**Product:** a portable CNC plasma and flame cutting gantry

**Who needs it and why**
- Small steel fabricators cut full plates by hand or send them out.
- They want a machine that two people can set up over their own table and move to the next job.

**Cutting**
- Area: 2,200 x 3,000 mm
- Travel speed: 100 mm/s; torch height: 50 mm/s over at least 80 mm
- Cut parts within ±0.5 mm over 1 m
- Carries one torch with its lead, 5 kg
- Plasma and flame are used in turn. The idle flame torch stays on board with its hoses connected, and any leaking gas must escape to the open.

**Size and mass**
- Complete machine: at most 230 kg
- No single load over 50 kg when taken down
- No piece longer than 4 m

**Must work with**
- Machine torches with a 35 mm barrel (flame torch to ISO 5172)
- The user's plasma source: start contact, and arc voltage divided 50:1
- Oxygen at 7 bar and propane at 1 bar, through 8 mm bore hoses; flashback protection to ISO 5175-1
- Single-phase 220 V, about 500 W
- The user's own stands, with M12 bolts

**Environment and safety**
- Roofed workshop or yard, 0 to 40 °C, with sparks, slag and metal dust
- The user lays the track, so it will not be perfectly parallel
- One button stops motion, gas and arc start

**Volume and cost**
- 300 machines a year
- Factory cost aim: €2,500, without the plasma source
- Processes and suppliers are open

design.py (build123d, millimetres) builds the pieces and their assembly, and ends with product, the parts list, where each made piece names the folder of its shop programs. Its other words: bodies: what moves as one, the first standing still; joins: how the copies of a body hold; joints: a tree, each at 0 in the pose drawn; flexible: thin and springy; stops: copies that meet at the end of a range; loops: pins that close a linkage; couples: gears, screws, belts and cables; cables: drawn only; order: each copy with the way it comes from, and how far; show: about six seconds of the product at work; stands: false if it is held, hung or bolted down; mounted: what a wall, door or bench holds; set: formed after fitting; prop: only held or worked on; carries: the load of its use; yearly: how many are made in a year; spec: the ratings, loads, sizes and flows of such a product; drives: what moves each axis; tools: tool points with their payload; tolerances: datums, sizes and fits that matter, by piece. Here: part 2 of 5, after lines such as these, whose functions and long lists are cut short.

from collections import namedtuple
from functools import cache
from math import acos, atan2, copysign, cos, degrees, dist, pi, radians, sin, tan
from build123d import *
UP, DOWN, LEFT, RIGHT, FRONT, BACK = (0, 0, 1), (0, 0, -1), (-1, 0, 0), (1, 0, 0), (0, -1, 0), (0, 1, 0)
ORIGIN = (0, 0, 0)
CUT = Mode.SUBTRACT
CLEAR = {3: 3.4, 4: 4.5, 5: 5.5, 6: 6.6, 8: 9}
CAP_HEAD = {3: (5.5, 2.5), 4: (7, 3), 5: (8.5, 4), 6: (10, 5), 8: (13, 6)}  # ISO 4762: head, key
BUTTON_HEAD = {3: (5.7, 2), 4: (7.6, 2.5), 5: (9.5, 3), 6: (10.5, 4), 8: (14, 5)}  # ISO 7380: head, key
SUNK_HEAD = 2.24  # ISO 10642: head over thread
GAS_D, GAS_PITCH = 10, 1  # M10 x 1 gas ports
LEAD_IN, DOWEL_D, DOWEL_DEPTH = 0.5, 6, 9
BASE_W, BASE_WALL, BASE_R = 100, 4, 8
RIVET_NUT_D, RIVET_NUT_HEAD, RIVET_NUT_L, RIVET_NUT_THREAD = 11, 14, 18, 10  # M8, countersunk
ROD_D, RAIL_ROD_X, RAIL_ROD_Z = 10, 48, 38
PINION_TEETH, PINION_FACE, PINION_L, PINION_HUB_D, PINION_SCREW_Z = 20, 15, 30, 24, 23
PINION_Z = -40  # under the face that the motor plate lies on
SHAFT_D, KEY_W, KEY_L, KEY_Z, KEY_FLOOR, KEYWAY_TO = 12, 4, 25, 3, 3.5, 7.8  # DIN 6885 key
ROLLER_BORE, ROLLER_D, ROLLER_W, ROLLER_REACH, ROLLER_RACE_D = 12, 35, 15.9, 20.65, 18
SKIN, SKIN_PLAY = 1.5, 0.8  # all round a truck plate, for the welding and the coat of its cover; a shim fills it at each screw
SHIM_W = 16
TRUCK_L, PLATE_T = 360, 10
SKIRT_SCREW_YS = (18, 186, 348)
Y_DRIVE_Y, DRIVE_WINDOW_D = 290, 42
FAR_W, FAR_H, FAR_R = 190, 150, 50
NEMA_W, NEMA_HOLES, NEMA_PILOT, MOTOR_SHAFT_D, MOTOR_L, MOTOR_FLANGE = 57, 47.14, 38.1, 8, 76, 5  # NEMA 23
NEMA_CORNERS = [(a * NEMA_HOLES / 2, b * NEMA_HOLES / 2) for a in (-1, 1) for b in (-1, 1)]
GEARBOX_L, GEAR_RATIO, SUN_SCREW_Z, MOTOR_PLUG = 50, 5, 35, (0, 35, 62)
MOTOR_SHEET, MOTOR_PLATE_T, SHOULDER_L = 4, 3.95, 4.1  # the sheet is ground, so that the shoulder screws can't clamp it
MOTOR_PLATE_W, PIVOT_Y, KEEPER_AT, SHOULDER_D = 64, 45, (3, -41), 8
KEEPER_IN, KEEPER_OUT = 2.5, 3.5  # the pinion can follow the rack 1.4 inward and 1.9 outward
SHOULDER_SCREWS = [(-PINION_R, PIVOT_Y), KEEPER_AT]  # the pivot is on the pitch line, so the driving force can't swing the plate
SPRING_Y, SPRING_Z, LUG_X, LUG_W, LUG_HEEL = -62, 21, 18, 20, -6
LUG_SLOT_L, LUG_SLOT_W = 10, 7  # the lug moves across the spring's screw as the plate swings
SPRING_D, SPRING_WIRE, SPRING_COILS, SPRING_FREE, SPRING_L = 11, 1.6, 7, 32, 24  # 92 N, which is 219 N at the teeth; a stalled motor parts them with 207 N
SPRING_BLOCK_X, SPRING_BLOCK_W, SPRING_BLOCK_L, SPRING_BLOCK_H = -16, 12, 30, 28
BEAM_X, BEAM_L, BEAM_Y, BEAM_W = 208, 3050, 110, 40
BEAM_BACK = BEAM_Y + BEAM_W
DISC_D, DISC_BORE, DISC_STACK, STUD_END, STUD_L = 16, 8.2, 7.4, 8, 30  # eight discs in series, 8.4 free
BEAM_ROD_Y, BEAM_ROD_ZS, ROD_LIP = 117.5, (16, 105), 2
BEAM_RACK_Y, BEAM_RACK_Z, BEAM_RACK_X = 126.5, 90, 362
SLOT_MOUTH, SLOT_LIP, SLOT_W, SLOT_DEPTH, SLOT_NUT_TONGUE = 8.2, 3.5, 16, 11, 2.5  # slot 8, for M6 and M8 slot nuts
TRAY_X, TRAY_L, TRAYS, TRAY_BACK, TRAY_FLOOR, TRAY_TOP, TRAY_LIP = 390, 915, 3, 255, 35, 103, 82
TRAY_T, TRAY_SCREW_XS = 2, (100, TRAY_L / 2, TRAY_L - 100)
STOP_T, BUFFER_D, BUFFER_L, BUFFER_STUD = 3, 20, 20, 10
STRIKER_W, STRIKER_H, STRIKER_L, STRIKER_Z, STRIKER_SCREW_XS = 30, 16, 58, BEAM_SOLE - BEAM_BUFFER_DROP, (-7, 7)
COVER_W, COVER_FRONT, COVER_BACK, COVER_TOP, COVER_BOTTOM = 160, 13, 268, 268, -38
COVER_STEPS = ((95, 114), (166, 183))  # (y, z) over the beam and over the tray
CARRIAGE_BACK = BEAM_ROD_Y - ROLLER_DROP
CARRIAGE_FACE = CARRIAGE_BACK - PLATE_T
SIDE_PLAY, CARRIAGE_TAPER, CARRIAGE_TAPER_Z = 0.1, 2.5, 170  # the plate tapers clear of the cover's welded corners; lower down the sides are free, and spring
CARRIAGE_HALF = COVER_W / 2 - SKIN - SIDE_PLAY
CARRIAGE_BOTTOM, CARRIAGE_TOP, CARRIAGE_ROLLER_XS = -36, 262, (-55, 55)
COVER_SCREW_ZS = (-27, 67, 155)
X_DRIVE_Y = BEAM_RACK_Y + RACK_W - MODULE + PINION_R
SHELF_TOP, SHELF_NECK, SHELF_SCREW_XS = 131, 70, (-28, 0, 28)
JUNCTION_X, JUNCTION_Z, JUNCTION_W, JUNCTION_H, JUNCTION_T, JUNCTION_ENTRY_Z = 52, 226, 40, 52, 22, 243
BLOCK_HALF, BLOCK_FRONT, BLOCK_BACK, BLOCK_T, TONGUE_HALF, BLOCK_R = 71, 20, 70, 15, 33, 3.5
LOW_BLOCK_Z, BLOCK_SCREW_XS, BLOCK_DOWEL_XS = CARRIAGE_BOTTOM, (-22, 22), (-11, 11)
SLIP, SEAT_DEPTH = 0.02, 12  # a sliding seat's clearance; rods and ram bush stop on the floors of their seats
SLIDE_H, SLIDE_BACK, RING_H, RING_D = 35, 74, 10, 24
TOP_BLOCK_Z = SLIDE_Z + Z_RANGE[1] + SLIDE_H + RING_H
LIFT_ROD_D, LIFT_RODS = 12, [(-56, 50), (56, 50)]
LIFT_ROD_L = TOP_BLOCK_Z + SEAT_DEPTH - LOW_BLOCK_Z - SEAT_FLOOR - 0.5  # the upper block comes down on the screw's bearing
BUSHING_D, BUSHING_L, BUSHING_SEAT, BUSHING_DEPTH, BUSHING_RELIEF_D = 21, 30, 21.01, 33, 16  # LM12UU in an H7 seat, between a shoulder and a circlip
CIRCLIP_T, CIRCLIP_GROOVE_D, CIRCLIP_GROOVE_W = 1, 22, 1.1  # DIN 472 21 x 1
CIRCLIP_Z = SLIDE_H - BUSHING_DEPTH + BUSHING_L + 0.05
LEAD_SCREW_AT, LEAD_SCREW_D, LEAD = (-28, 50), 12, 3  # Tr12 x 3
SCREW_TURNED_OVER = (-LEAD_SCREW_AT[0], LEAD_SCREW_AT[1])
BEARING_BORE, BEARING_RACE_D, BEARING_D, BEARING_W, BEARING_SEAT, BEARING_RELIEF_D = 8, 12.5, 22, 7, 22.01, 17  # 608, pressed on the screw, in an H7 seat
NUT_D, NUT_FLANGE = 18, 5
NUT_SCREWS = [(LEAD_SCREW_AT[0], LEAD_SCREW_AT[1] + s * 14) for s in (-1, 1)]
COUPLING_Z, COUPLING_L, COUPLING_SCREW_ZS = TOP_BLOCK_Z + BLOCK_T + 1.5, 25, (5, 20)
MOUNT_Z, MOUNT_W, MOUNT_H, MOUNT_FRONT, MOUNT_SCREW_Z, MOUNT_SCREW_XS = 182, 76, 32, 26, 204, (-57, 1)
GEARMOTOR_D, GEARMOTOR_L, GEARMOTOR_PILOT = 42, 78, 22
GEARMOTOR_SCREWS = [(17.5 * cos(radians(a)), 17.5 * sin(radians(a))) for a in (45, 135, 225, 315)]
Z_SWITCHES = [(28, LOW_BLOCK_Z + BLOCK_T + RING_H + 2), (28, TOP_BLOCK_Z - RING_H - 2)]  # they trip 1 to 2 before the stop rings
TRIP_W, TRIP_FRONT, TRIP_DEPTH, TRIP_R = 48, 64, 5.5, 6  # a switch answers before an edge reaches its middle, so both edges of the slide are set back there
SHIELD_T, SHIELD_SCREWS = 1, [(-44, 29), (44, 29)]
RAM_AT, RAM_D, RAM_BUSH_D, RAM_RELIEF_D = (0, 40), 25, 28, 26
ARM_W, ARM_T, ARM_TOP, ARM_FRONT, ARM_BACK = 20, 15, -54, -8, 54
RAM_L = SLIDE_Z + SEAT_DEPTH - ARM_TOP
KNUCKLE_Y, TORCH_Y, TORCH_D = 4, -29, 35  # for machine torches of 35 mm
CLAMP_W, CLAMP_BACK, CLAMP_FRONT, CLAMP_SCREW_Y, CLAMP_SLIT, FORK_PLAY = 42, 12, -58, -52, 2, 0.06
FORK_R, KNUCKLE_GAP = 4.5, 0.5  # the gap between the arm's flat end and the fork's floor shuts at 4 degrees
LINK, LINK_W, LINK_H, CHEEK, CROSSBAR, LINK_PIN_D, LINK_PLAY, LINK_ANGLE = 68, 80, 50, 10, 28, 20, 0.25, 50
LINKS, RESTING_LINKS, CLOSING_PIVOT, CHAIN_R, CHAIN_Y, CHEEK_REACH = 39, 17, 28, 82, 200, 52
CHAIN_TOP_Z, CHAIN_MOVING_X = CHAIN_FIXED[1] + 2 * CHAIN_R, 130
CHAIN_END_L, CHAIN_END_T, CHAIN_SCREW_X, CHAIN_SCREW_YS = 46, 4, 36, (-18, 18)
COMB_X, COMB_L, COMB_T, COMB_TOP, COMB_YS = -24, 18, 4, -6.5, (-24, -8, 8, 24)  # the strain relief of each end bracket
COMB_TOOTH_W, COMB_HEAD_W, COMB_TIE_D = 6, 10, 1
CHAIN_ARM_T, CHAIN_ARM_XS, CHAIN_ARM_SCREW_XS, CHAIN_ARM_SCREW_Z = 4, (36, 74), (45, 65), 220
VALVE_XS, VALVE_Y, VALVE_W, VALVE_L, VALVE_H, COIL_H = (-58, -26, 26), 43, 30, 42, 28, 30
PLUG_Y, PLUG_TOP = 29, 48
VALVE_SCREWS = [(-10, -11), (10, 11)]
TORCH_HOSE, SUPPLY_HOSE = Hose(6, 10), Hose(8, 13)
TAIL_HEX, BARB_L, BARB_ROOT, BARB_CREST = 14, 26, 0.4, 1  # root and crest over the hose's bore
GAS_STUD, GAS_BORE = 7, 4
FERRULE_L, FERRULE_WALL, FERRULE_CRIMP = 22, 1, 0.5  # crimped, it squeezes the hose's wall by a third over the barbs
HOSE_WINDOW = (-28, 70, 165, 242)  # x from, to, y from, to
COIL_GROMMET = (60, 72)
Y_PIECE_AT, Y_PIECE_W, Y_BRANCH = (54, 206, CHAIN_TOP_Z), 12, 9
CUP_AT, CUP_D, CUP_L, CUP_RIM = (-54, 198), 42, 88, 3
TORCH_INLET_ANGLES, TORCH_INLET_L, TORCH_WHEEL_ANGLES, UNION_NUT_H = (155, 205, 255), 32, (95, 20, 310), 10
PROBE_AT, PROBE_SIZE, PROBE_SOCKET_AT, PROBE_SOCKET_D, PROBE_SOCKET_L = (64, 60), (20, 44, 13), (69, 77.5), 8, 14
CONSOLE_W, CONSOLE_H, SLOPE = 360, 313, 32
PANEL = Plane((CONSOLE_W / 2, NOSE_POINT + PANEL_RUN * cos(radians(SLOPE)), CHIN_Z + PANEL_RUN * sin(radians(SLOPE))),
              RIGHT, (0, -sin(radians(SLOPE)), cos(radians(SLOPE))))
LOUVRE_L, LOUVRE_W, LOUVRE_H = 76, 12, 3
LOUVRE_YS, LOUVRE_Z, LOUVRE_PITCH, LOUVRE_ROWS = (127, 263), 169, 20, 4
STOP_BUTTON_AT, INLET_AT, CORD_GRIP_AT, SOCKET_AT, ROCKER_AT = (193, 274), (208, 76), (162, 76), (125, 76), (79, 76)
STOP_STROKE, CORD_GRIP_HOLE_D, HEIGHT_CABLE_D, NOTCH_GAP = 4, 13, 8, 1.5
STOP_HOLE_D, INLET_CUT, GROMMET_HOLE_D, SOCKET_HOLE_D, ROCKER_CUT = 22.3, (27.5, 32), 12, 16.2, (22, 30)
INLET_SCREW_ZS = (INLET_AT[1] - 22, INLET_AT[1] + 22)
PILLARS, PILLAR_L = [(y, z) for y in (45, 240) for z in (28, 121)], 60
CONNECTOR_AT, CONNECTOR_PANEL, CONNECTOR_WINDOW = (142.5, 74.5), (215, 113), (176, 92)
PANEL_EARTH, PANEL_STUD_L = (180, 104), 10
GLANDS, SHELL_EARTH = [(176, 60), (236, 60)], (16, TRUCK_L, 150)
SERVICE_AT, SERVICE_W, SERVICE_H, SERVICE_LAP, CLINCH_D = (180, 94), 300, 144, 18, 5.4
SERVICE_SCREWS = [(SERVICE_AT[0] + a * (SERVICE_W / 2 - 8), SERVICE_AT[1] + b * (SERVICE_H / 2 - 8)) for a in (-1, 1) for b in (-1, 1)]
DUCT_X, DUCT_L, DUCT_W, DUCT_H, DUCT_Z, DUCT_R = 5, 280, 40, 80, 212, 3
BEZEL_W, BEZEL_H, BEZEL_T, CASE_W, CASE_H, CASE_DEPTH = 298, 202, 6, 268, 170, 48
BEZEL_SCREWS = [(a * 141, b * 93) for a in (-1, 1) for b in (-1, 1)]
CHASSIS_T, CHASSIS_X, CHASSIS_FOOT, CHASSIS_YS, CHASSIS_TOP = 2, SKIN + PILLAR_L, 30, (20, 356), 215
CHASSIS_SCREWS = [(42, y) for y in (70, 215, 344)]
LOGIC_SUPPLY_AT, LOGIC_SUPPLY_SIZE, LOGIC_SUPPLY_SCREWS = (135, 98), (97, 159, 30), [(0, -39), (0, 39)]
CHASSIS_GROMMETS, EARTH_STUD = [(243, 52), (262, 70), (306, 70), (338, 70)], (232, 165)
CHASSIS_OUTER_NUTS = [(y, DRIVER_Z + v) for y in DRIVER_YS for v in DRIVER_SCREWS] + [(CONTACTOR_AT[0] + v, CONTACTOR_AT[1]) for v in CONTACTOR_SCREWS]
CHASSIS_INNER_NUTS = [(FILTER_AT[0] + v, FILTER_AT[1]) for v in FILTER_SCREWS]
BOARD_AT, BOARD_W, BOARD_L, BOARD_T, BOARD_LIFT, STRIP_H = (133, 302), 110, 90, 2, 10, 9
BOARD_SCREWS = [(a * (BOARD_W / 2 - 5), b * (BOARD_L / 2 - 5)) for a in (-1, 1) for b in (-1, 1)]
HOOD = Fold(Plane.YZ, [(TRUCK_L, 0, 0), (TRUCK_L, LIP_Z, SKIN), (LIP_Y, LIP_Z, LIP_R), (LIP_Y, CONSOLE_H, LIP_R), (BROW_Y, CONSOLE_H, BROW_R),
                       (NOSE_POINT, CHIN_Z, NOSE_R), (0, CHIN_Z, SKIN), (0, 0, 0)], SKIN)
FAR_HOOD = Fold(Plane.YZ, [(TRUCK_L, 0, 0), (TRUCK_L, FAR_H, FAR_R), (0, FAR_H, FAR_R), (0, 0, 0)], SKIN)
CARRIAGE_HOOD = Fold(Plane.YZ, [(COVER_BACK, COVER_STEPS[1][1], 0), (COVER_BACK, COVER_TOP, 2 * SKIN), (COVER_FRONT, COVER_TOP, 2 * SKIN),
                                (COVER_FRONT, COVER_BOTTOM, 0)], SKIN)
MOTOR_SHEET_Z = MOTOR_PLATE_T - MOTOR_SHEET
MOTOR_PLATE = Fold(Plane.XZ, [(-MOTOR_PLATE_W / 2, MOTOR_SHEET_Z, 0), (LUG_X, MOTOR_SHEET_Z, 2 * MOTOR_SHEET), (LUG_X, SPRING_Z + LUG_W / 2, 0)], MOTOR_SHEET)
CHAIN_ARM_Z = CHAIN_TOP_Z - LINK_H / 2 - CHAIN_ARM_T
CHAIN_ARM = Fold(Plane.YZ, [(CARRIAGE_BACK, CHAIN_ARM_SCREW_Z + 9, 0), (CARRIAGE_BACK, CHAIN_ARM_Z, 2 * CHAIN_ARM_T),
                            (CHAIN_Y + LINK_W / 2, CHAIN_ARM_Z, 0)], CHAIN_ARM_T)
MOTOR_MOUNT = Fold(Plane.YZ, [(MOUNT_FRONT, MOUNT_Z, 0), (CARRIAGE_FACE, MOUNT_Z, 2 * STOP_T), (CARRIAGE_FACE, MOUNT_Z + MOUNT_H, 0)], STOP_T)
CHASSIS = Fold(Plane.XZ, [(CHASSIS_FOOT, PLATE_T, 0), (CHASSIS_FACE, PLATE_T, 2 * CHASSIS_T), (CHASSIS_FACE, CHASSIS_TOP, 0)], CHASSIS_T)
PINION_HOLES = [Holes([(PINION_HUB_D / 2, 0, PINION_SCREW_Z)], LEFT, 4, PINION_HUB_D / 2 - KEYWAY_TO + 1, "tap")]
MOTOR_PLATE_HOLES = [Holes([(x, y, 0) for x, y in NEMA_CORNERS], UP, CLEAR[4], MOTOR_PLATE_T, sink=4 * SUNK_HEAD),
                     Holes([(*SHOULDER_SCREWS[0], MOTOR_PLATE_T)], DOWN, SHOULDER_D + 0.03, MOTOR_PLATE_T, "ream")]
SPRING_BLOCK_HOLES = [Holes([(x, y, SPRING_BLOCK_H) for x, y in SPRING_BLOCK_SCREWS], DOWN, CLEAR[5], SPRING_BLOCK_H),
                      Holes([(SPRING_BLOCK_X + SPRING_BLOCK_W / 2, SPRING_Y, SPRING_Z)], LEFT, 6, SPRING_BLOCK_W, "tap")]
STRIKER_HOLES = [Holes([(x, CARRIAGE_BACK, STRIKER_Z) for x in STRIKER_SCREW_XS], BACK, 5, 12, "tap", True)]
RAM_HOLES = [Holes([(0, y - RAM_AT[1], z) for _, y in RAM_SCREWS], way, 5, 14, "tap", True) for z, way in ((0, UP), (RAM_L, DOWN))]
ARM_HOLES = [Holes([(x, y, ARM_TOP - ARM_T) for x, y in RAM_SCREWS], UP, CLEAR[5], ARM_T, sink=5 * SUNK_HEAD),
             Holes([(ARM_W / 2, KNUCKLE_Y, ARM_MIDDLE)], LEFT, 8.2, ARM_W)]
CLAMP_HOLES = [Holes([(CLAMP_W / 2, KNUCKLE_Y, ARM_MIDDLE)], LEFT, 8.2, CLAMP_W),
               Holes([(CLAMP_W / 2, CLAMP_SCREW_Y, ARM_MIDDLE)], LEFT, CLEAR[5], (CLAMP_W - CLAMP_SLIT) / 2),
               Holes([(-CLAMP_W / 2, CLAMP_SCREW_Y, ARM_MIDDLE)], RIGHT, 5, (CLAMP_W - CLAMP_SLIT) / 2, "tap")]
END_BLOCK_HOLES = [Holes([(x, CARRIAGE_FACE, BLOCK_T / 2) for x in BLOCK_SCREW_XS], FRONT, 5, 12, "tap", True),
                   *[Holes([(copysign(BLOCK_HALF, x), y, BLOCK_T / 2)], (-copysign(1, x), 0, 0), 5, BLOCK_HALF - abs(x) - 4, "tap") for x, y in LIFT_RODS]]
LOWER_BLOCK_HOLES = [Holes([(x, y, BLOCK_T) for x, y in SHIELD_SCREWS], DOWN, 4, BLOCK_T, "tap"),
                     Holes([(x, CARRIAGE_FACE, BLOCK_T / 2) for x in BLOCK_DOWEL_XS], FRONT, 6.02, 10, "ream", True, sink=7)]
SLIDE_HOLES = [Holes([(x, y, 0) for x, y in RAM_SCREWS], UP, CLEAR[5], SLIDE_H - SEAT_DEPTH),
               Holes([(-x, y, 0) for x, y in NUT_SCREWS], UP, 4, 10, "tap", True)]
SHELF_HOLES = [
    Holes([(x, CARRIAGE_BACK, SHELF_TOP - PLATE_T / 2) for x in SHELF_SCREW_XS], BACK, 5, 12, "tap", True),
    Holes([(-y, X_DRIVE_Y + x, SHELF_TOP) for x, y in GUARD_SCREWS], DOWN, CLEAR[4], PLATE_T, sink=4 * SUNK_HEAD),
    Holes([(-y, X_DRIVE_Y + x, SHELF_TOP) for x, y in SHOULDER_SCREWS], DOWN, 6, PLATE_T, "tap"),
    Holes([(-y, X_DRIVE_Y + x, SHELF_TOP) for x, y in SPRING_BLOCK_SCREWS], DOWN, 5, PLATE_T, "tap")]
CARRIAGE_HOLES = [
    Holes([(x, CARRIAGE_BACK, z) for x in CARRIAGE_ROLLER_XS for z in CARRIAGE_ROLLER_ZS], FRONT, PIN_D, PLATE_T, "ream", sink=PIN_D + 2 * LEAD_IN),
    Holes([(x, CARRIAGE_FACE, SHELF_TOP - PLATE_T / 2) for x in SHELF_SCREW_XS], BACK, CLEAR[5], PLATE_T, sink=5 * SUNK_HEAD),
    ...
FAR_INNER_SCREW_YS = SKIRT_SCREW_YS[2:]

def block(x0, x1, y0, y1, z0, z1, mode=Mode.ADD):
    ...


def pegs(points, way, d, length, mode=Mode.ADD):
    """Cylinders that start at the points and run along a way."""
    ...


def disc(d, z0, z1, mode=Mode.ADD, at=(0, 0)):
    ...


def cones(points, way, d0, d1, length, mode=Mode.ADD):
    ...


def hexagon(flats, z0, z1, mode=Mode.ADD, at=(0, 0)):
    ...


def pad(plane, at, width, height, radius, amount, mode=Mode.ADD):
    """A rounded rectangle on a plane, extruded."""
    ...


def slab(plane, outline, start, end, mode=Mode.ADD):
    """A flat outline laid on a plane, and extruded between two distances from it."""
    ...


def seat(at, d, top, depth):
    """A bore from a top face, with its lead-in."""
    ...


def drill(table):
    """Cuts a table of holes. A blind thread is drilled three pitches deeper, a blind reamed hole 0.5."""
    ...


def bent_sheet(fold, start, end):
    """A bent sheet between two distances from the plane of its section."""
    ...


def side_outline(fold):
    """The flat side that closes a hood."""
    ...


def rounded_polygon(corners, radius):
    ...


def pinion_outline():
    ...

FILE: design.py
def make_pinion():
    with BuildPart() as pinion:
        slab(Plane.XY, pinion_outline(), 0, PINION_FACE)
        disc(PINION_HUB_D, PINION_FACE, PINION_L)
        chamfer(pinion.edges().sort_by(Axis.Z)[-1], LEAD_IN)
        seat((0, 0), SHAFT_D, PINION_L, PINION_L)
        block(0, KEYWAY_TO, -KEY_W / 2, KEY_W / 2, 0, PINION_L, CUT)
        drill(PINION_HOLES)
    return pinion.part


def bent_motor_plate():
    (pivot_x, pivot_y), (keeper_x, keeper_y) = SHOULDER_SCREWS
    block_end, relief, bend = SPRING_Y + SPRING_BLOCK_L / 2 + 1, SPRING_Y + LUG_W / 2 + MOTOR_SHEET, LUG_X - 2 * MOTOR_SHEET - 1
    with BuildPart() as plate:
        bent_sheet(MOTOR_PLATE, -SPRING_Y - LUG_W / 2, -SPRING_Y + LUG_W / 2)
        block(-MOTOR_PLATE_W, LUG_HEEL, SPRING_Y - LUG_W, SPRING_Y + LUG_W, MOTOR_SHEET_Z, MOTOR_PLATE_T, CUT)
        with BuildSketch(Plane.XY.offset(MOTOR_SHEET_Z)):
            RectangleRounded(MOTOR_PLATE_W, MOTOR_PLATE_W, 5)
            with Locations((pivot_x, pivot_y / 2)):
                SlotCenterToCenter(pivot_y, 2 * SHOULDER_D, rotation=90)
            Polygon((keeper_x - 14, 0), (keeper_x - 14, block_end), (LUG_HEEL, block_end), (LUG_HEEL, SPRING_Y), (bend, SPRING_Y), (bend, relief),
                    (keeper_x + 12, relief), (keeper_x + 12, 0), align=None)
            Circle(NEMA_PILOT / 2 + 0.15, mode=CUT)  # NEMA 23 pilot
            with Locations(Pos(KEEPER_AT) * Rot(Z=degrees(atan2(keeper_x - pivot_x, pivot_y - keeper_y))) * Pos((KEEPER_IN - KEEPER_OUT) / 2, 0)):
                SlotCenterToCenter(KEEPER_IN + KEEPER_OUT, SHOULDER_D + 0.4, mode=CUT)
        extrude(amount=MOTOR_SHEET)
        with BuildSketch(Plane.YZ.offset(LUG_X)):
            with Locations((SPRING_Y, SPRING_Z)):
                SlotOverall(LUG_SLOT_L, LUG_SLOT_W)
        extrude(amount=-MOTOR_SHEET, mode=CUT)
    return plate.part


def make_motor_plate():
    """It swings on one shoulder screw, is kept down by another in a slot, and the spring presses on its lug."""
    bent = bent_motor_plate()
    with BuildPart() as plate:
        add(bent)
        split(bisect_by=Plane.XY)  # the ground underside
        drill(MOTOR_PLATE_HOLES)
    return plate.part


def make_spring_block():
    with BuildPart() as post:
        with Locations((SPRING_BLOCK_X, SPRING_Y, SPRING_BLOCK_H / 2)):
            Box(SPRING_BLOCK_W, SPRING_BLOCK_L, SPRING_BLOCK_H)
        drill(SPRING_BLOCK_HOLES)
    return post.part


def make_mesh_spring():
    return make_sleeve(SPRING_D - 2 * SPRING_WIRE, SPRING_D, SPRING_L)


# ---------------------------------------------------------------- Carriage and lifter

def make_carriage_plate():
    right = [(CARRIAGE_HALF, CARRIAGE_BOTTOM), (CARRIAGE_HALF, CARRIAGE_TAPER_Z), (CARRIAGE_HALF - CARRIAGE_TAPER, CARRIAGE_TOP)]
    with BuildPart() as plate:
        with BuildSketch(Plane.XZ.offset(-CARRIAGE_BACK)):
            Polygon(*right, *[(-x, z) for x, z in right[::-1]], align=None)
        extrude(amount=PLATE_T)
        fillet(plate.edges().filter_by(Axis.Y).group_by(Axis.Z)[-1], 10)
        fillet(plate.edges().filter_by(Axis.Y).group_by(Axis.Z)[0], 3)
        pegs([(JUNCTION_X, CARRIAGE_FACE, JUNCTION_ENTRY_Z)], BACK, 16, PLATE_T, CUT)  # for the multicore
        drill(CARRIAGE_HOLES)
    return plate.part


def make_drive_shelf():
    """Its neck passes between the upper rollers."""
    neck, front, back, ear = SHELF_NECK / 2, X_DRIVE_Y - 22, X_DRIVE_Y + 30, X_DRIVE_Y + 14
    outline = rounded_polygon([(-neck, CARRIAGE_BACK), (neck, CARRIAGE_BACK), (neck, front), (77, front), (77, back), (-neck, back),
                               (-58, ear), (-58, front), (-neck, front)], 2)
    with BuildPart() as shelf:
        slab(Plane.XY, outline, SHELF_TOP - PLATE_T, SHELF_TOP)
        disc(DRIVE_WINDOW_D, SHELF_TOP - PLATE_T, SHELF_TOP, CUT, (0, X_DRIVE_Y))
        drill(SHELF_HOLES)
    return shelf.part


def make_striker():
    """It passes under the X limit switches and meets the buffers."""
    with BuildPart() as striker:
        with Locations((0, CARRIAGE_BACK + STRIKER_L / 2, STRIKER_Z)):
            Box(STRIKER_W, STRIKER_L, STRIKER_H)
        drill(STRIKER_HOLES)
    return striker.part


def make_chain_arm():
    reach = CHAIN_MOVING_X - CHAIN_SCREW_X + 10
    with BuildPart() as arm:
        bent_sheet(CHAIN_ARM, *CHAIN_ARM_XS)
        block(CHAIN_ARM_XS[1], reach, CHAIN_Y - LINK_W / 2, CHAIN_Y + LINK_W / 2, CHAIN_ARM_Z, CHAIN_ARM_Z + CHAIN_ARM_T)
        fillet(arm.edges().filter_by(Axis.Z).filter_by_position(Axis.Y, CHAIN_Y - LINK_W / 2, CHAIN_Y + LINK_W / 2), 4)
        pegs([(x, CARRIAGE_BACK, CHAIN_ARM_SCREW_Z) for x in CHAIN_ARM_SCREW_XS], BACK, CLEAR[5], CHAIN_ARM_T, CUT)
        pegs([(*Y_PIECE_AT[:2], CHAIN_ARM_Z)], UP, CLEAR[4], CHAIN_ARM_T, CUT)
        pegs([(CHAIN_MOVING_X - CHAIN_SCREW_X, CHAIN_Y + y, CHAIN_ARM_Z) for y in CHAIN_SCREW_YS], UP, CLEAR[5], CHAIN_ARM_T, CUT)
    return arm.part


def end_block_outline():
    """The tongue reaches the carriage plate between the rollers' nuts."""
    right = [(BLOCK_HALF, BLOCK_FRONT), (BLOCK_HALF, BLOCK_BACK), (TONGUE_HALF, BLOCK_BACK), (TONGUE_HALF, CARRIAGE_FACE)]
    with BuildSketch() as outline:
        Polygon(*right, *[(-x, y) for x, y in right[::-1]], align=None)
        corners = outline.vertices()
        roots = corners.group_by(Axis.Y)[1].sort_by(Axis.X)[1:3]
        fillet([v for v in corners if v not in roots], BLOCK_R)
        fillet([outline.vertices().sort_by_distance(v)[0] for v in roots], 2 * BLOCK_R)
    return outline.sketch


def make_lower_block():
    with BuildPart() as lower:
        slab(Plane.XY, end_block_outline(), 0, BLOCK_T)
        for at in LIFT_RODS:
            seat(at, LIFT_ROD_D + SLIP, BLOCK_T, SEAT_DEPTH)
        seat(LEAD_SCREW_AT, BEARING_SEAT, BLOCK_T, BEARING_W)
        disc(BEARING_RELIEF_D, 0, BLOCK_T, CUT, LEAD_SCREW_AT)
        seat(RAM_AT, RAM_BUSH_D, BLOCK_T, SEAT_DEPTH)
        disc(RAM_RELIEF_D, 0, BLOCK_T, CUT, RAM_AT)
        drill(END_BLOCK_HOLES + LOWER_BLOCK_HOLES)
    return lower.part


def make_upper_block():
    """Built seats up; it is fitted turned over."""
    with BuildPart() as upper:
        slab(Plane.XY, end_block_outline(), 0, BLOCK_T)
        for at in LIFT_RODS:
            seat(at, LIFT_ROD_D + SLIP, BLOCK_T, SEAT_DEPTH)
        seat(SCREW_TURNED_OVER, BEARING_SEAT, BLOCK_T, BEARING_W)
        disc(BEARING_RELIEF_D, 0, BLOCK_T, CUT, SCREW_TURNED_OVER)
        drill(END_BLOCK_HOLES)
    return upper.part


def slide_outline():
    """The hump on its back passes close to the Z limit switches."""
    right = [(BLOCK_HALF, BLOCK_FRONT), (BLOCK_HALF, BLOCK_BACK - 4), (50, BLOCK_BACK - 4), (40, SLIDE_BACK)]
    return rounded_polygon(right + [(-x, y) for x, y in right[::-1]], 9)


def make_slide_block():
    """Built seats up; it is fitted turned over. The ram's seat is bored with those of the bushings, which lines it up with its bush."""
    with BuildPart() as slide:
        slab(Plane.XY, slide_outline(), 0, SLIDE_H)
        for at in LIFT_RODS:
            seat(at, BUSHING_SEAT, SLIDE_H, BUSHING_DEPTH)
            disc(BUSHING_RELIEF_D, 0, SLIDE_H, CUT, at)
            disc(CIRCLIP_GROOVE_D, CIRCLIP_Z, CIRCLIP_Z + CIRCLIP_GROOVE_W, CUT, at)
        seat(SCREW_TURNED_OVER, NUT_D, SLIDE_H, SLIDE_H)
        seat(RAM_AT, RAM_D + SLIP, SLIDE_H, SEAT_DEPTH)
        for z in (0, SLIDE_H - TRIP_DEPTH):
            pad(Plane.XY.offset(z), (-Z_SWITCHES[0][0], SLIDE_BACK), TRIP_W, 2 * (SLIDE_BACK - TRIP_FRONT), TRIP_R, TRIP_DEPTH, CUT)
        drill(SLIDE_HOLES)
    return slide.part


def make_lifter_rod():
    with BuildPart() as rod:
        disc(LIFT_ROD_D, 0, LIFT_ROD_L)
        chamfer(rod.edges().filter_by(GeomType.CIRCLE), 2 * LEAD_IN)
    return rod.part


def make_ram():
    with BuildPart() as ram:
        disc(RAM_D, 0, RAM_L)
        chamfer(ram.edges().filter_by(GeomType.CIRCLE), 2 * LEAD_IN)
        drill(RAM_HOLES)
    return ram.part


def make_motor_mount():
    x, y = LEAD_SCREW_AT
    with BuildPart() as mount:
        bent_sheet(MOTOR_MOUNT, x - MOUNT_W / 2, x + MOUNT_W / 2)
        fillet(mount.edges().filter_by(Axis.Z).group_by(Axis.Y)[0], 12)
        pegs([(x, y, MOUNT_Z)], UP, GEARMOTOR_PILOT + 0.3, STOP_T, CUT)
        pegs([(x + u, y + v, MOUNT_Z) for u, v in GEARMOTOR_SCREWS], UP, CLEAR[3], STOP_T, CUT)
        pegs([(u, CARRIAGE_FACE, MOUNT_SCREW_Z) for u in MOUNT_SCREW_XS], FRONT, CLEAR[5], STOP_T, CUT)
    return mount.part


def make_heat_shield():
    """Closes the cover's foot against sparks."""
    front = COVER_FRONT + SKIN + 1
    with BuildPart() as shield:
        pad(Plane.XY, (0, (front + CARRIAGE_FACE) / 2), 2 * CARRIAGE_HALF - 3, CARRIAGE_FACE - front, 3, SHIELD_T)
        disc(RAM_D + 2, 0, SHIELD_T, CUT, RAM_AT)
        disc(PROBE_SOCKET_D + 0.2, 0, SHIELD_T, CUT, PROBE_SOCKET_AT)
        pegs([(x, y, 0) for x, y in SHIELD_SCREWS], UP, CLEAR[4], SHIELD_T, CUT)
    return shield.part


def make_torch_arm():
    with BuildPart() as arm:
        block(-ARM_W / 2, ARM_W / 2, ARM_FRONT, ARM_BACK, ARM_TOP - ARM_T, ARM_TOP)
        chamfer(arm.edges().filter_by(Axis.Z).group_by(Axis.Y)[0], FORK_R)  # clear of the fork's round corners
        drill(ARM_HOLES)
    return arm.part


def clamp_outline():
    half, fork, crotch = CLAMP_W / 2, (ARM_W + FORK_PLAY) / 2, ARM_FRONT - KNUCKLE_GAP
    with BuildSketch() as outline:
        with Locations((0, (CLAMP_FRONT + CLAMP_BACK) / 2)):
            RectangleRounded(2 * half, CLAMP_BACK - CLAMP_FRONT, 2)
        with Locations((0, CLAMP_BACK)):
            RectangleRounded(2 * fork, 2 * (CLAMP_BACK - crotch), FORK_R, mode=CUT)
        fillet(outline.vertices().group_by(Axis.Y)[-1].sort_by(Axis.X)[1:3], 1)
    return outline.sketch


def make_torch_clamp():
    """A slit ring for the torch, with a fork by which it is set upright on the arm."""
    with BuildPart() as clamp:
        slab(Plane.XY, clamp_outline(), ARM_TOP - ARM_T, ARM_TOP)
        seat((0, TORCH_Y), TORCH_D, ARM_TOP, ARM_T)
        block(-CLAMP_SLIT / 2, CLAMP_SLIT / 2, CLAMP_FRONT, TORCH_Y, ARM_TOP - ARM_T, ARM_TOP, CUT)
        drill(CLAMP_HOLES)
    return clamp.part


def make_torch_cup():
    """Holds the idle flame torch. It is welded tight, so gas from the nozzle leaves at its rim, outside the cover."""
    return make_sleeve(CUP_D - 2 * SKIN, CUP_D, CUP_L)


def make_cup_floor():
    with BuildPart() as floor:
        disc(CUP_D, 0, SKIN)
    return floor.part


# ---------------------------------------------------------------- Covers

def make_carriage_hood():
    x0, x1, y0, y1 = HOSE_WINDOW
    with BuildPart() as hood:
        bent_sheet(CARRIAGE_HOOD, SKIN - COVER_W / 2, COVER_W / 2 - SKIN)
        pad(Plane.XY.offset(COVER_TOP), ((x0 + x1) / 2, (y0 + y1) / 2), x1 - x0, y1 - y0, 12, -SKIN, CUT)
        pegs([(x + u, VALVE_Y + v, COVER_TOP) for x in VALVE_XS for u, v in VALVE_SCREWS], DOWN, CLEAR[4], SKIN, CUT)
        pegs([(*CUP_AT, COVER_TOP)], DOWN, CUP_D + 0.3, SKIN, CUT)
        pegs([(*COIL_GROMMET, COVER_TOP)], DOWN, GROMMET_HOLE_D, SKIN, CUT)
    return hood.part

def carriage_side(overhang):
    """The stepped side of the carriage cover; the overhang's corners run from the second step to the back."""
    (y1, z1), _ = COVER_STEPS
    with BuildPart() as side:
        with BuildSketch(Plane.YZ) as outline:
            Polygon((COVER_FRONT, COVER_BOTTOM), (y1, COVER_BOTTOM), (y1, z1), *overhang, (COVER_BACK, COVER_TOP), (COVER_FRONT, COVER_TOP), align=None)
            fillet(outline.vertices().group_by(Axis.Y)[-1], 2 * SKIN)
        extrude(amount=SKIN)
        pegs([(0, CARRIAGE_FACE + PLATE_T / 2, z) for z in COVER_SCREW_ZS], RIGHT, CLEAR[4], SKIN, CUT)
    return side.part


def make_carriage_left_side():
    (_, z1), (y2, z2) = COVER_STEPS
    return carriage_side([(y2, z1), (y2, z2), (COVER_BACK, z2)])


def make_carriage_right_side():
    """With a gate for the chain"""
    (_, z1), (_, z2) = COVER_STEPS
    front, back, top = CHAIN_Y - LINK_W / 2 - 5, CHAIN_Y + LINK_W / 2 + 5, CHAIN_TOP_Z + LINK_H / 2 + 5
    return carriage_side([(front, z1), (front, top), (back, top), (back, z2), (COVER_BACK, z2)])


def make_console_hood():
    rear = Plane.XZ.offset(-TRUCK_L)
    with BuildPart() as hood:
        bent_sheet(HOOD, SKIN, CONSOLE_W - SKIN)
        pad(PANEL, (0, 0), CASE_W + 2, CASE_H + 2, 4, -SKIN, CUT)
        pegs([PANEL.from_local_coords(p) for p in BEZEL_SCREWS], -PANEL.z_dir, CLINCH_D, SKIN, CUT)
        pad(rear, SERVICE_AT, SERVICE_W - 2 * SERVICE_LAP, SERVICE_H - 2 * SERVICE_LAP, 8, SKIN, CUT)
        pegs([(x, TRUCK_L, z) for x, z in SERVICE_SCREWS], FRONT, CLINCH_D, SKIN, CUT)
        pegs([SHELL_EARTH], FRONT, CLEAR[4], SKIN, CUT)  # earth stud, masked from the powder
    return hood.part


def louvre(lift):
    """The hood of a louvre, open toward -y, standing on z = lift."""
    lip = 0.8
    rise = LOUVRE_H * (1 - lip / LOUVRE_W)
    with BuildPart() as hood:
        with BuildSketch(Plane.XY.offset(lift)):
            Rectangle(LOUVRE_L, LOUVRE_W)
        with BuildSketch(Plane.XY.offset(lift + rise)):
            with Locations((0, (lip - LOUVRE_W) / 2)):
                Rectangle(LOUVRE_L - 2 * LOUVRE_H, lip)
        loft()
    return hood.part


def make_console_outer_side():
    louvres = [Plane((0, y, LOUVRE_Z + LOUVRE_PITCH * i), FRONT, LEFT) for y in LOUVRE_YS for i in range(LOUVRE_ROWS)]
    outside, inside = louvre(0), louvre(-SKIN)
    with BuildPart() as side:
        slab(Plane.YZ, side_outline(HOOD), 0, SKIN)
        with BuildSketch(Plane.YZ):
            with Locations(STOP_BUTTON_AT):
                Circle(STOP_HOLE_D / 2)
            with Locations(CONNECTOR_AT):
                Rectangle(*CONNECTOR_WINDOW)
            with Locations(*PILLARS, *[(y, PLATE_T / 2) for y in SKIRT_SCREW_YS]):
                Circle(CLEAR[4] / 2)
        extrude(amount=SKIN, mode=CUT)
        with Locations(*louvres):
            add(outside)
            add(inside, mode=CUT)
    return side.part


def make_connector_panel():
    """Carries inlet, rocker, socket and cord grip. It is wired outside the console, and then screwed over its window."""
    with BuildPart() as panel:
        with BuildSketch(Plane.YZ):
            with Locations(CONNECTOR_AT):
                RectangleRounded(*CONNECTOR_PANEL, 3)
            for points, d in (([CORD_GRIP_AT], CORD_GRIP_HOLE_D), ([SOCKET_AT], SOCKET_HOLE_D), ([PANEL_EARTH], 4), (PILLARS, CLEAR[4]),
                              ([(INLET_AT[0], z) for z in INLET_SCREW_ZS], CLEAR[3])):
                with Locations(*points):
                    Circle(d / 2, mode=CUT)
            for at, size in ((INLET_AT, INLET_CUT), (ROCKER_AT, ROCKER_CUT)):  # IEC 60320 C14 inlet, KCD4 rocker
                with Locations(at):
                    Rectangle(*size, mode=CUT)
        extrude(amount=SKIN)
    return panel.part


def make_console_inner_side():
    with BuildPart() as side:
        slab(Plane.YZ, side_outline(HOOD), 0, SKIN)
        block(0, SKIN, BEAM_Y - NOTCH_GAP, BEAM_BACK + NOTCH_GAP, 0, BEAM_RACK_Z + NOTCH_GAP, CUT)  # close round the beam, against sparks and fingers
        block(0, SKIN, BEAM_Y - NOTCH_GAP, BEAM_RACK_Y + NOTCH_GAP, 0, BEAM_ROD_ZS[1] + ROD_D / 2 + NOTCH_GAP, CUT)
        pegs([(0, y, z) for y, z in GLANDS], RIGHT, SOCKET_HOLE_D, SKIN, CUT)
        pegs([(0, y, PLATE_T / 2) for y in SKIRT_SCREW_YS], RIGHT, CLEAR[4], SKIN, CUT)
    return side.part


def make_hose_duct():
    """Leads the gas hoses past the electrical cabinet."""
    with BuildPart() as duct:
        pad(Plane.YZ, (0, 0), DUCT_W, DUCT_H, DUCT_R, DUCT_L)
        pad(Plane.YZ, (0, 0), DUCT_W - 2 * SKIN, DUCT_H - 2 * SKIN, DUCT_R - SKIN, DUCT_L, CUT)
    return duct.part


def make_service_cover():
    with BuildPart() as cover:
        pad(Plane.XZ, SERVICE_AT, SERVICE_W, SERVICE_H, 6, SKIN)
        with BuildSketch(Plane.XZ):
            with Locations(SERVICE_AT), GridLocations(90, 14, 3, 4):
                SlotOverall(70, 4)  # air comes in here and leaves by the louvres
            with Locations(*SERVICE_SCREWS):
                Circle(CLEAR[4] / 2)
        extrude(amount=SKIN, mode=CUT)
    return cover.part


def make_far_hood():
    with BuildPart() as hood:
        bent_sheet(FAR_HOOD, SKIN - FAR_W / 2, FAR_W / 2 - SKIN)
    return hood.part


def make_far_outer_side():
    with BuildPart() as side:
        slab(Plane.YZ, side_outline(FAR_HOOD), 0, SKIN)
        pegs([(0, y, PLATE_T / 2) for y in SKIRT_SCREW_YS], RIGHT, CLEAR[4], SKIN, CUT)
    return side.part


def make_far_inner_side():
    with BuildPart() as side:
        slab(Plane.YZ, side_outline(FAR_HOOD), 0, SKIN)
        block(0, SKIN, BEAM_Y - 8, BEAM_BACK + 12, 0, BEAM_ROD_ZS[1] + 13, CUT)  # for the beam
        block(0, SKIN, BEAM_BACK, TRAY_BACK + 2, 0, TRAY_FLOOR + 2, CUT)  # for the tray's floor
        block(0, SKIN, TRAY_BACK - TRAY_T - 2, TRAY_BACK + 2, 0, TRAY_TOP + 12, CUT)  # for its wall
        pegs([(0, y, PLATE_T / 2) for y in FAR_INNER_SCREW_YS], RIGHT, CLEAR[4], SKIN, CUT)
    return side.part


# ---------------------------------------------------------------- Electrics that the maker makes

def make_electronics_plate():
    front, back = CHASSIS_YS
    with BuildPart() as plate:
        bent_sheet(CHASSIS, -back, -front)
        with BuildSketch(Plane.YZ.offset(CHASSIS_X)):
            Polygon((front, CHASSIS_TOP - 110 * tan(radians(SLOPE))), (front + 110, CHASSIS_TOP), (front, CHASSIS_TOP), align=None)  # under the controller
            with Locations(*PILLARS, EARTH_STUD):
                Circle(CLEAR[4] / 2)
            with Locations(*CHASSIS_OUTER_NUTS, *CHASSIS_INNER_NUTS):
                Circle(CLINCH_D / 2)
            with Locations(*[(LOGIC_SUPPLY_AT[0] + v, LOGIC_SUPPLY_AT[1]) for _, v in LOGIC_SUPPLY_SCREWS]):
                Circle(CLEAR[3] / 2)
            with Locations(*CHASSIS_GROMMETS):
                Circle(GROMMET_HOLE_D / 2)
        extrude(amount=CHASSIS_T, mode=CUT)
        pegs([(x, y, PLATE_T) for x, y in CHASSIS_SCREWS], UP, CLEAR[5], CHASSIS_T, CUT)
    return plate.part


def make_relay_board():
    with BuildPart() as board:
        with BuildSketch():
            Rectangle(BOARD_W, BOARD_L)
            with Locations(*BOARD_SCREWS):
                Circle(1.6, mode=CUT)
        extrude(amount=BOARD_T)
    return board.part


# ---------------------------------------------------------------- Standard parts

def make_cap_screw(d, length):
    head, key = CAP_HEAD[d]
    with BuildPart() as screw:
        disc(head, 0, d)
        disc(d, -length, 0)
        hexagon(key, d / 2, d, CUT)
    return screw.part


def make_button_screw(d, length):
    head, key = BUTTON_HEAD[d]
    height = 0.55 * d
    with BuildPart() as screw:
        with BuildSketch(Plane.XZ):
            with BuildLine():
                Polyline((0.4 * d, height), (0, height), (0, -length), (d / 2, -length), (d / 2, 0), (head / 2, 0), (head / 2, 0.15 * height))
                RadiusArc((head / 2, 0.15 * height), (0.4 * d, height), -0.6 * head)
            make_face()
        revolve(axis=Axis.Z)
        hexagon(key, 0.3 * height, height, CUT)
    return screw.part


def make_sunk_screw(d, length):
    head = SUNK_HEAD * d
    with BuildPart() as screw:
        disc(d, -length, 0)
        cones([ORIGIN], DOWN, head, d, (head - d) / 2)
        hexagon(BUTTON_HEAD[d][1], -0.4 * d, 0, CUT)
    return screw.part


def make_set_screw(d, length):
    with BuildPart() as screw:
        disc(d, -length, 0)
        chamfer(screw.edges().sort_by(Axis.Z)[0], 0.12 * d)
        hexagon(d / 2, -2, 0, CUT)
    return screw.part


def make_shoulder_screw():
    """DIN 923 M6 x 4, standing on its shoulder."""
    neck = SHOULDER_L
    with BuildPart() as screw:
        disc(6, -9, 0)
        disc(SHOULDER_D - 0.02, 0, neck)
        disc(13, neck, neck + 3.1)
        block(-7, 7, -0.8, 0.8, neck + 1.5, neck + 3.1, CUT)
    return screw.part


def make_nut(d, flats, height):
    with BuildPart() as nut:
        hexagon(flats, 0, height)
        disc(d, 0, height, CUT)
    return nut.part


def make_lock_nut(d, flats, height, overall):
    with BuildPart() as nut:
        hexagon(flats, 0, height)
        cones([(0, 0, height)], UP, 0.94 * flats, 0.8 * flats, overall - height)
        disc(d, 0, overall, CUT)
    return nut.part


def make_sleeve(bore, d, length):
    """A washer, bush, ring or ferrule."""
    with BuildPart() as sleeve:
        disc(d, 0, length)
        disc(bore, 0, length, CUT)
    return sleeve.part


def make_skirt_shim():
    """Slotted, so that it is pushed up round a screw that is already started."""
    with BuildPart() as shim:
        with BuildSketch(Plane.YZ):
            RectangleRounded(SHIM_W, PLATE_T, 1)
            with Locations((0, PLATE_T / 2)):
                SlotCenterToCenter(PLATE_T, CLEAR[4], rotation=90, mode=CUT)
        extrude(amount=SKIN_PLAY)
    return shim.part


def make_circlip():
    """DIN 472, as it sits in its groove."""
    with BuildPart() as clip:
        disc(CIRCLIP_GROOVE_D, 0, CIRCLIP_T)
        disc(CIRCLIP_GROOVE_D - 4.4, 0, CIRCLIP_T, CUT)
        block(0, CIRCLIP_GROOVE_D, -3, 3, 0, CIRCLIP_T, CUT)
        eyes = [(7.4, s * 4.4, 0) for s in (-1, 1)]
        pegs(eyes, UP, 4, CIRCLIP_T)
        pegs(eyes, UP, 2, CIRCLIP_T, CUT)
    return clip.part


def make_dowel():
    with BuildPart() as dowel:
        disc(DOWEL_D, 0, 16)
        chamfer(dowel.edges().filter_by(GeomType.CIRCLE), 0.6)
    return dowel.part


def make_clinch_nut():
    with BuildPart() as nut:
        disc(7.9, 0, 2)
        disc(CLINCH_D, -0.9, 0)
        disc(4, -0.9, 2, CUT)
    return nut.part


def make_rivet_nut():
    """As set, with its bulge under the tube's wall."""
    with BuildPart() as nut:
        disc(RIVET_NUT_D, -RIVET_NUT_L, 0)
        cones([ORIGIN], DOWN, RIVET_NUT_HEAD, RIVET_NUT_D, (RIVET_NUT_HEAD - RIVET_NUT_D) / 2)
        disc(RIVET_NUT_HEAD, -BASE_WALL - 2, -BASE_WALL)
        disc(CLEAR[8], RIVET_NUT_THREAD - RIVET_NUT_L, 0, CUT)
        disc(8, -RIVET_NUT_L, 0, CUT)
    return nut.part


def make_slot_nut(d):
    """It bears on the slot's lips at z = 0."""
    with BuildPart() as nut:
        block(-11, 11, -7.4, 7.4, -6, 0)
        block(-11, 11, -3.9, 3.9, 0, SLOT_NUT_TONGUE)
        disc(d, -6, SLOT_NUT_TONGUE, CUT)
    return nut.part


def make_beam_stud():
    """Its short end is screwed home in a slot nut."""
    with BuildPart() as bolt:
        disc(8, -STUD_END, STUD_L)
        chamfer(bolt.edges().filter_by(GeomType.CIRCLE), 0.8)
    return bolt.part


def make_clinch_stud():
    """Its head lies flush in the sheet."""
    with BuildPart() as bolt:
        disc(4, 0, PANEL_STUD_L)
    return bolt.part


def make_board_spacer():
    with BuildPart() as spacer:
        hexagon(5.5, 0, BOARD_LIFT)
        disc(3, -6, 0)
        disc(3, BOARD_LIFT - 7, BOARD_LIFT, CUT)
    return spacer.part


def make_buffer():
    with BuildPart() as buffer:
        disc(BUFFER_D, 0, BUFFER_L)
        fillet(buffer.edges().sort_by(Axis.Z)[-1], 2)
        disc(6, -BUFFER_STUD, 0)
    return buffer.part


def make_grommet(wall):
    with BuildPart() as grommet:
        disc(17, 0, 3)
        disc(17, -wall - 2, -wall)
        fillet(grommet.edges().sort_by(Axis.Z)[-1], 1.5)
        disc(GROMMET_HOLE_D, -wall, 0)
        disc(8.5, -wall - 2, 3, CUT)
    return grommet.part


def make_cord_grip():
    """Its two halves pinch the cable as they snap into the panel."""
    with BuildPart() as grip:
        disc(16, 0, 4)
        fillet(grip.edges().sort_by(Axis.Z)[-1], 1.5)
        disc(CORD_GRIP_HOLE_D - 0.1, -9, 0)
        cones([(0, 0, -SKIN - 0.05)], DOWN, CORD_GRIP_HOLE_D + 0.7, CORD_GRIP_HOLE_D - 0.1, 3)
        disc(HEIGHT_CABLE_D, -9, 4, CUT)
    return grip.part


def make_gland(d, flats, dome, length, bore):
    with BuildPart() as gland:
        disc(dome, 5.5, length)
        fillet(gland.edges().sort_by(Axis.Z)[-1], 3)
        disc(0.8 * flats, 3.5, 5.5)
        hexagon(flats, 0, 3.5)
        disc(d, -8, 0)
        disc(bore, -8, length, CUT)
    return gland.part


# ---------------------------------------------------------------- Bought drive parts

def make_roller():
    with BuildPart() as roller:
        disc(ROLLER_D, -ROLLER_W / 2, ROLLER_W / 2)
        Torus(ROLLER_REACH, ROD_D / 2 + 0.015, mode=CUT)
        disc(ROLLER_RACE_D + 0.1, -ROLLER_W / 2, ROLLER_W / 2, CUT)
        disc(ROLLER_RACE_D + 4.1, -5.05, 5.05, CUT)
    return roller.part


def make_roller_race():
    with BuildPart() as race:
        disc(ROLLER_RACE_D, -ROLLER_W / 2, ROLLER_W / 2)
        disc(ROLLER_RACE_D + 4, -5, 5)  # the two rows of balls
        disc(ROLLER_BORE, -ROLLER_W / 2, ROLLER_W / 2, CUT)
    return race.part


def make_bearing_outer_ring():
    with BuildPart() as ring:
        disc(BEARING_D, 0, BEARING_W)
        disc(BEARING_RACE_D + 0.1, 0, BEARING_W, CUT)
        disc(BEARING_RACE_D + 1.1, 1.45, BEARING_W - 1.45, CUT)
    return ring.part


def make_bearing_inner_ring():
    with BuildPart() as ring:
        disc(BEARING_RACE_D, 0, BEARING_W)
        disc(BEARING_RACE_D + 1, 1.5, BEARING_W - 1.5)  # the row of balls
        disc(BEARING_BORE, 0, BEARING_W, CUT)
    return ring.part


def make_stepper_stator():
    with BuildPart() as stator:
        pad(Plane.XY, (0, 0), NEMA_W, NEMA_W, 4, MOTOR_L)
        for x, y in NEMA_CORNERS:
            pad(Plane.XY.offset(MOTOR_FLANGE), (1.2 * x, 1.2 * y), 20, 20, 5, MOTOR_L, CUT)
        disc(NEMA_PILOT, -1.6, 0)
        pegs([(x, y, 0) for x, y in NEMA_CORNERS], UP, 5, MOTOR_FLANGE, CUT)
        block(-9, 9, NEMA_W / 2, MOTOR_PLUG[1], MOTOR_PLUG[2] - 6, MOTOR_PLUG[2] + 6)  # keyed four-pole socket
        disc(MOTOR_SHAFT_D + 0.1, -1.6, MOTOR_L - 2, CUT)
        disc(32.4, 9.9, MOTOR_L - 11.9, CUT)
    return stator.part


def make_stepper_rotor():
    with BuildPart() as rotor:
        disc(MOTOR_SHAFT_D, -20, MOTOR_L - 3)
        disc(32, 10, MOTOR_L - 12)
        block(3.5, 5, -4, 4, -20, -2, CUT)  # the shaft's flat
    return rotor.part


def make_gearbox_case():
    with BuildPart() as case:
        disc(54, 0, GEARBOX_L)
        pad(Plane.XY, (0, 0), NEMA_W, NEMA_W, 4, 10)
        pad(Plane.XY.offset(GEARBOX_L), (0, 0), NEMA_W, NEMA_W, 4, -10)
        disc(NEMA_PILOT, -2, 0)
        pegs([(x, y, 0) for x, y in NEMA_CORNERS], UP, 4, GEARBOX_L, CUT)
        disc(NEMA_PILOT + 0.05, GEARBOX_L - 2, GEARBOX_L, CUT)
        disc(SHAFT_D + 0.1, -2, 12, CUT)
        disc(40.2, 11.9, 26.1, CUT)
        disc(20.1, 26, GEARBOX_L, CUT)
        pegs([(-NEMA_W / 2, 0, SUN_SCREW_Z)], RIGHT, 6, NEMA_W, CUT)  # for the key of the hub's screw
    return case.part


def make_gearbox_output():
    """The planet carrier with its keyed shaft."""
    tip = PINION_Z - MOTOR_PLATE_T
    with BuildPart() as output:
        disc(SHAFT_D - 0.01, tip, 12)
        chamfer(output.edges().sort_by(Axis.Z)[0], LEAD_IN)
        disc(40, 12, 26)
        disc(10.4, 15, 26, CUT)
        block(KEY_FLOOR, SHAFT_D, -KEY_W / 2, KEY_W / 2, tip + KEY_Z, tip + KEY_Z + KEY_L, CUT)
    return output.part


def make_gearbox_sun():
    """The sun wheel, with the hub whose screw bears on the flat of the motor's shaft."""
    with BuildPart() as sun:
        disc(10, 16, 27)
        disc(20, 27, GEARBOX_L - 3)
        disc(MOTOR_SHAFT_D, GEARBOX_L - 20, GEARBOX_L, CUT)
        pegs([(0, 0, SUN_SCREW_Z)], RIGHT, 4, 10, CUT)
    return sun.part


def make_shaft_key():
    with BuildPart() as key:
        block(KEY_FLOOR, KEY_FLOOR + KEY_W, -KEY_W / 2, KEY_W / 2, KEY_Z, KEY_Z + KEY_L)
    return key.part


def make_lead_screw():
    with BuildPart() as screw:
        disc(LEAD_SCREW_D, LOW_BLOCK_Z + BLOCK_T, TOP_BLOCK_Z)
        disc(BEARING_BORE + 0.005, LOW_BLOCK_Z + BLOCK_T - BEARING_W - 1, TOP_BLOCK_Z + BEARING_W)  # k5 journals
        disc(BEARING_BORE, TOP_BLOCK_Z, COUPLING_Z + 10)
        ends = screw.edges().filter_by(GeomType.CIRCLE).sort_by(Axis.Z)
        chamfer([ends[0], ends[-1]], LEAD_IN)
        block(3.5, 5, -4, 4, COUPLING_Z, COUPLING_Z + 10, CUT)  # flat for the coupling's screw
    return screw.part


def make_lead_nut():
    with BuildPart() as nut:
        pad(Plane.XY, (0, 0), NUT_D + 2, 38, 6, NUT_FLANGE)
        disc(NUT_D - 0.04, -20, 0)
        disc(LEAD_SCREW_D + 0.1, -20, NUT_FLANGE, CUT)
        pegs([(0, y - LEAD_SCREW_AT[1], 0) for _, y in NUT_SCREWS], UP, CLEAR[4], NUT_FLANGE, CUT)
    return nut.part


def make_coupling():
    with BuildPart() as coupling:
        disc(19, 0, COUPLING_L)
        disc(BEARING_BORE, 0, COUPLING_L, CUT)
        pegs([(0, 0, z) for z in COUPLING_SCREW_ZS], RIGHT, 4, 10, CUT)
    return coupling.part


def make_lifter_motor():
    with BuildPart() as motor:
        disc(GEARMOTOR_D, 0, 28)
        disc(GEARMOTOR_D - 3, 28, GEARMOTOR_L)
        disc(GEARMOTOR_PILOT, -2, 0)
        block(0, 24, -6, 6, GEARMOTOR_L - 24, GEARMOTOR_L - 12)  # keyed two-pole socket
        pegs([(x, y, 0) for x, y in GEARMOTOR_SCREWS], UP, 3, 8, CUT)
        disc(BEARING_BORE + 0.1, -2, 10, CUT)
        disc(24.2, 9.9, 16.1, CUT)
    return motor.part


def make_lifter_motor_shaft():
    with BuildPart() as shaft:
        disc(BEARING_BORE, -19, 10)
        disc(24, 10, 16)
        block(3.5, 5, -4, 4, -19, -6, CUT)
    return shaft.part


# ---------------------------------------------------------------- Drag chain

def cheeks(pivot, way, reach, inner):
    """The pair of cheeks round one pivot of a link. They run a reach along x, and leave room for the next link's."""
    with BuildSketch() as outline:
        with Locations((pivot + way * reach / 2, 0)):
            Rectangle(reach, LINK_H)
        with Locations((pivot, 0)):
            Circle(LINK_H / 2)
            Circle(LINK_PIN_D / 2 + (0 if inner else LINK_PLAY), mode=CUT)
        with Locations((pivot + way * LINK, 0)):
            Circle(LINK_H / 2 + 2 * LINK_PLAY, mode=CUT)
    start = LINK_W / 2 - (CHEEK if inner else (CHEEK - LINK_PLAY) / 2)
    for side in (-1, 1):
        slab(Plane.XZ, outline.sketch, *sorted((side * start, side * (start + (CHEEK - LINK_PLAY) / 2))))


def make_chain_link():
    inside = LINK_W / 2 - CHEEK
    with BuildPart() as link:
        cheeks(0, 1, CHEEK_REACH, inner=False)
        cheeks(LINK, -1, CHEEK_REACH, inner=True)
        for side in (-1, 1):
            block(LINK_H / 2 + 1, LINK - LINK_H / 2 - 1, side * inside, side * LINK_W / 2, -LINK_H / 2, LINK_H / 2)
            block((LINK - CROSSBAR) / 2, (LINK + CROSSBAR) / 2, -inside, inside, side * (LINK_H / 2 - 5), side * LINK_H / 2)
    return link.part


def chain_end(inner):
    half, root, tip = COMB_YS[-1] + COMB_TOOTH_W / 2, COMB_X + COMB_T, COMB_X + COMB_L
    with BuildPart() as end:
        cheeks(0, -1, CHAIN_END_L - 5, inner)
        block(-CHAIN_END_L, -LINK_H / 2 - 1, -LINK_W / 2, LINK_W / 2, -LINK_H / 2, CHAIN_END_T - LINK_H / 2)
        block(-CHAIN_END_L, root, -half, half, -LINK_H / 2, CHAIN_END_T - LINK_H / 2)
        block(COMB_X, root, -half, half, -LINK_H / 2, COMB_TOP)
        for y in COMB_YS:
            for start, width in ((root, COMB_TOOTH_W), (tip - COMB_T, COMB_HEAD_W)):
                block(start, tip, y - width / 2, y + width / 2, COMB_TOP - COMB_T, COMB_TOP)
        pegs([(-CHAIN_SCREW_X, y, -LINK_H / 2) for y in CHAIN_SCREW_YS], UP, CLEAR[5], CHAIN_END_T, CUT)
    return end.part


def make_fixed_chain_end():
    return chain_end(inner=True)


def make_moving_chain_end():
    return chain_end(inner=False)


def make_chain_pin():
    with BuildPart() as pin:
        disc(LINK_PIN_D, -CHEEK, 0.3)
    return pin.part


# ---------------------------------------------------------------- Bought gas parts

def make_valve_body():
    """Without its seat and plunger"""
    with BuildPart() as body:
        pad(Plane.XY, (0, 0), VALVE_W, VALVE_L, 2, VALVE_H)
        disc(10, VALVE_H, VALVE_H + COIL_H + 10)
        hexagon(14, VALVE_H + COIL_H, VALVE_H + COIL_H + 5)
        hexagon(17, VALVE_H, VALVE_H + 3)  # the core tube's foot, which keys the coil
        for way in (FRONT, BACK):
            pegs([(0, -way[1] * VALVE_L / 2, VALVE_H / 2)], way, GAS_D, 10, CUT)
        pegs([(0, -VALVE_L / 2, VALVE_H / 2)], BACK, 4, VALVE_L, CUT)
        pegs([(x, y, 0) for x, y in VALVE_SCREWS], UP, 4, 8, CUT)
    return body.part


def make_valve_coil():
    with BuildPart() as coil:
        pad(Plane.XY, (0, 0), VALVE_W, 38, 4, COIL_H)
        disc(10, 0, COIL_H, CUT)
        hexagon(17, 0, 3, CUT)
        block(-6, 6, 19, 26, 10, 20)  # its spade terminals
    return coil.part


def make_valve_plug():
    with BuildPart() as plug:
        pad(Plane.XY.offset(3), (0, PLUG_Y), 21, 20, 3, 29)
        disc(13, 32, PLUG_TOP, at=(0, PLUG_Y))
        block(-6, 6, 19, 26, 10, 20, CUT)
    return plug.part


def barbed_spigot(hose):
    """A hose's spigot, standing on z = 0."""
    root, crest, step = hose.bore + BARB_ROOT, hose.bore + BARB_CREST, 4.5
    with BuildPart() as spigot:
        disc(root, 0, BARB_L)
        cones([(0, 0, BARB_L - step * (i + 1)) for i in range(4)], UP, crest, root, step)
        disc(hose.bore - 2, 0, BARB_L, CUT)
    return spigot.part


def make_ferrule(hose):
    """As crimped: its collar grips the spigot, and its sleeve the hose."""
    bore, start = hose.d - FERRULE_CRIMP, BARB_L - FERRULE_L
    with BuildPart() as ferrule:
        disc(bore + 2 * FERRULE_WALL, start, BARB_L)
        pegs([(0, 0, start + z) for z in (0, FERRULE_L / 2 - 1.5, FERRULE_L - 3)], UP, hose.d + 2 * FERRULE_WALL, 3)
        disc(bore, start + FERRULE_WALL, BARB_L, CUT)
        disc(hose.bore + BARB_ROOT, start, BARB_L, CUT)
    return ferrule.part


def left_hand_notch(flats, z):
    """The groove across the corners that marks a left-hand nut"""
    with BuildSketch(Plane.XY.offset(z)) as ring:
        Circle(flats)
        Circle(flats / 2 + 0.2, mode=CUT)
    extrude(ring.sketch, 0.5, both=True, mode=CUT)


def make_hose_tail(hose, left_hand=False):
    """A stud coupling with its union nut and tail; without its cone seat and O-ring"""
    spigot = barbed_spigot(hose)
    with BuildPart() as tail:
        disc(GAS_D, -GAS_STUD, TAIL_HEX)
        hexagon(14, 0, 5)
        hexagon(17, 7, TAIL_HEX)  # union nut
        if left_hand:
            left_hand_notch(17, (7 + TAIL_HEX) / 2)
        disc(GAS_BORE, -GAS_STUD, TAIL_HEX, CUT)
        with Locations((0, 0, TAIL_HEX)):
            add(spigot)
    return tail.part


def make_torch_tail(left_hand=False):
    """A tail, and the union nut that draws it onto a torch inlet at z = 0."""
    spigot, top = barbed_spigot(TORCH_HOSE), UNION_NUT_H - GAS_STUD
    with BuildPart() as tail:
        hexagon(13, -GAS_STUD, top)
        if left_hand:
            left_hand_notch(13, top / 2)
        disc(GAS_D, -GAS_STUD, 0, CUT)
        disc(GAS_BORE, 0, top, CUT)
        with Locations((0, 0, top)):
            add(spigot)
    return tail.part
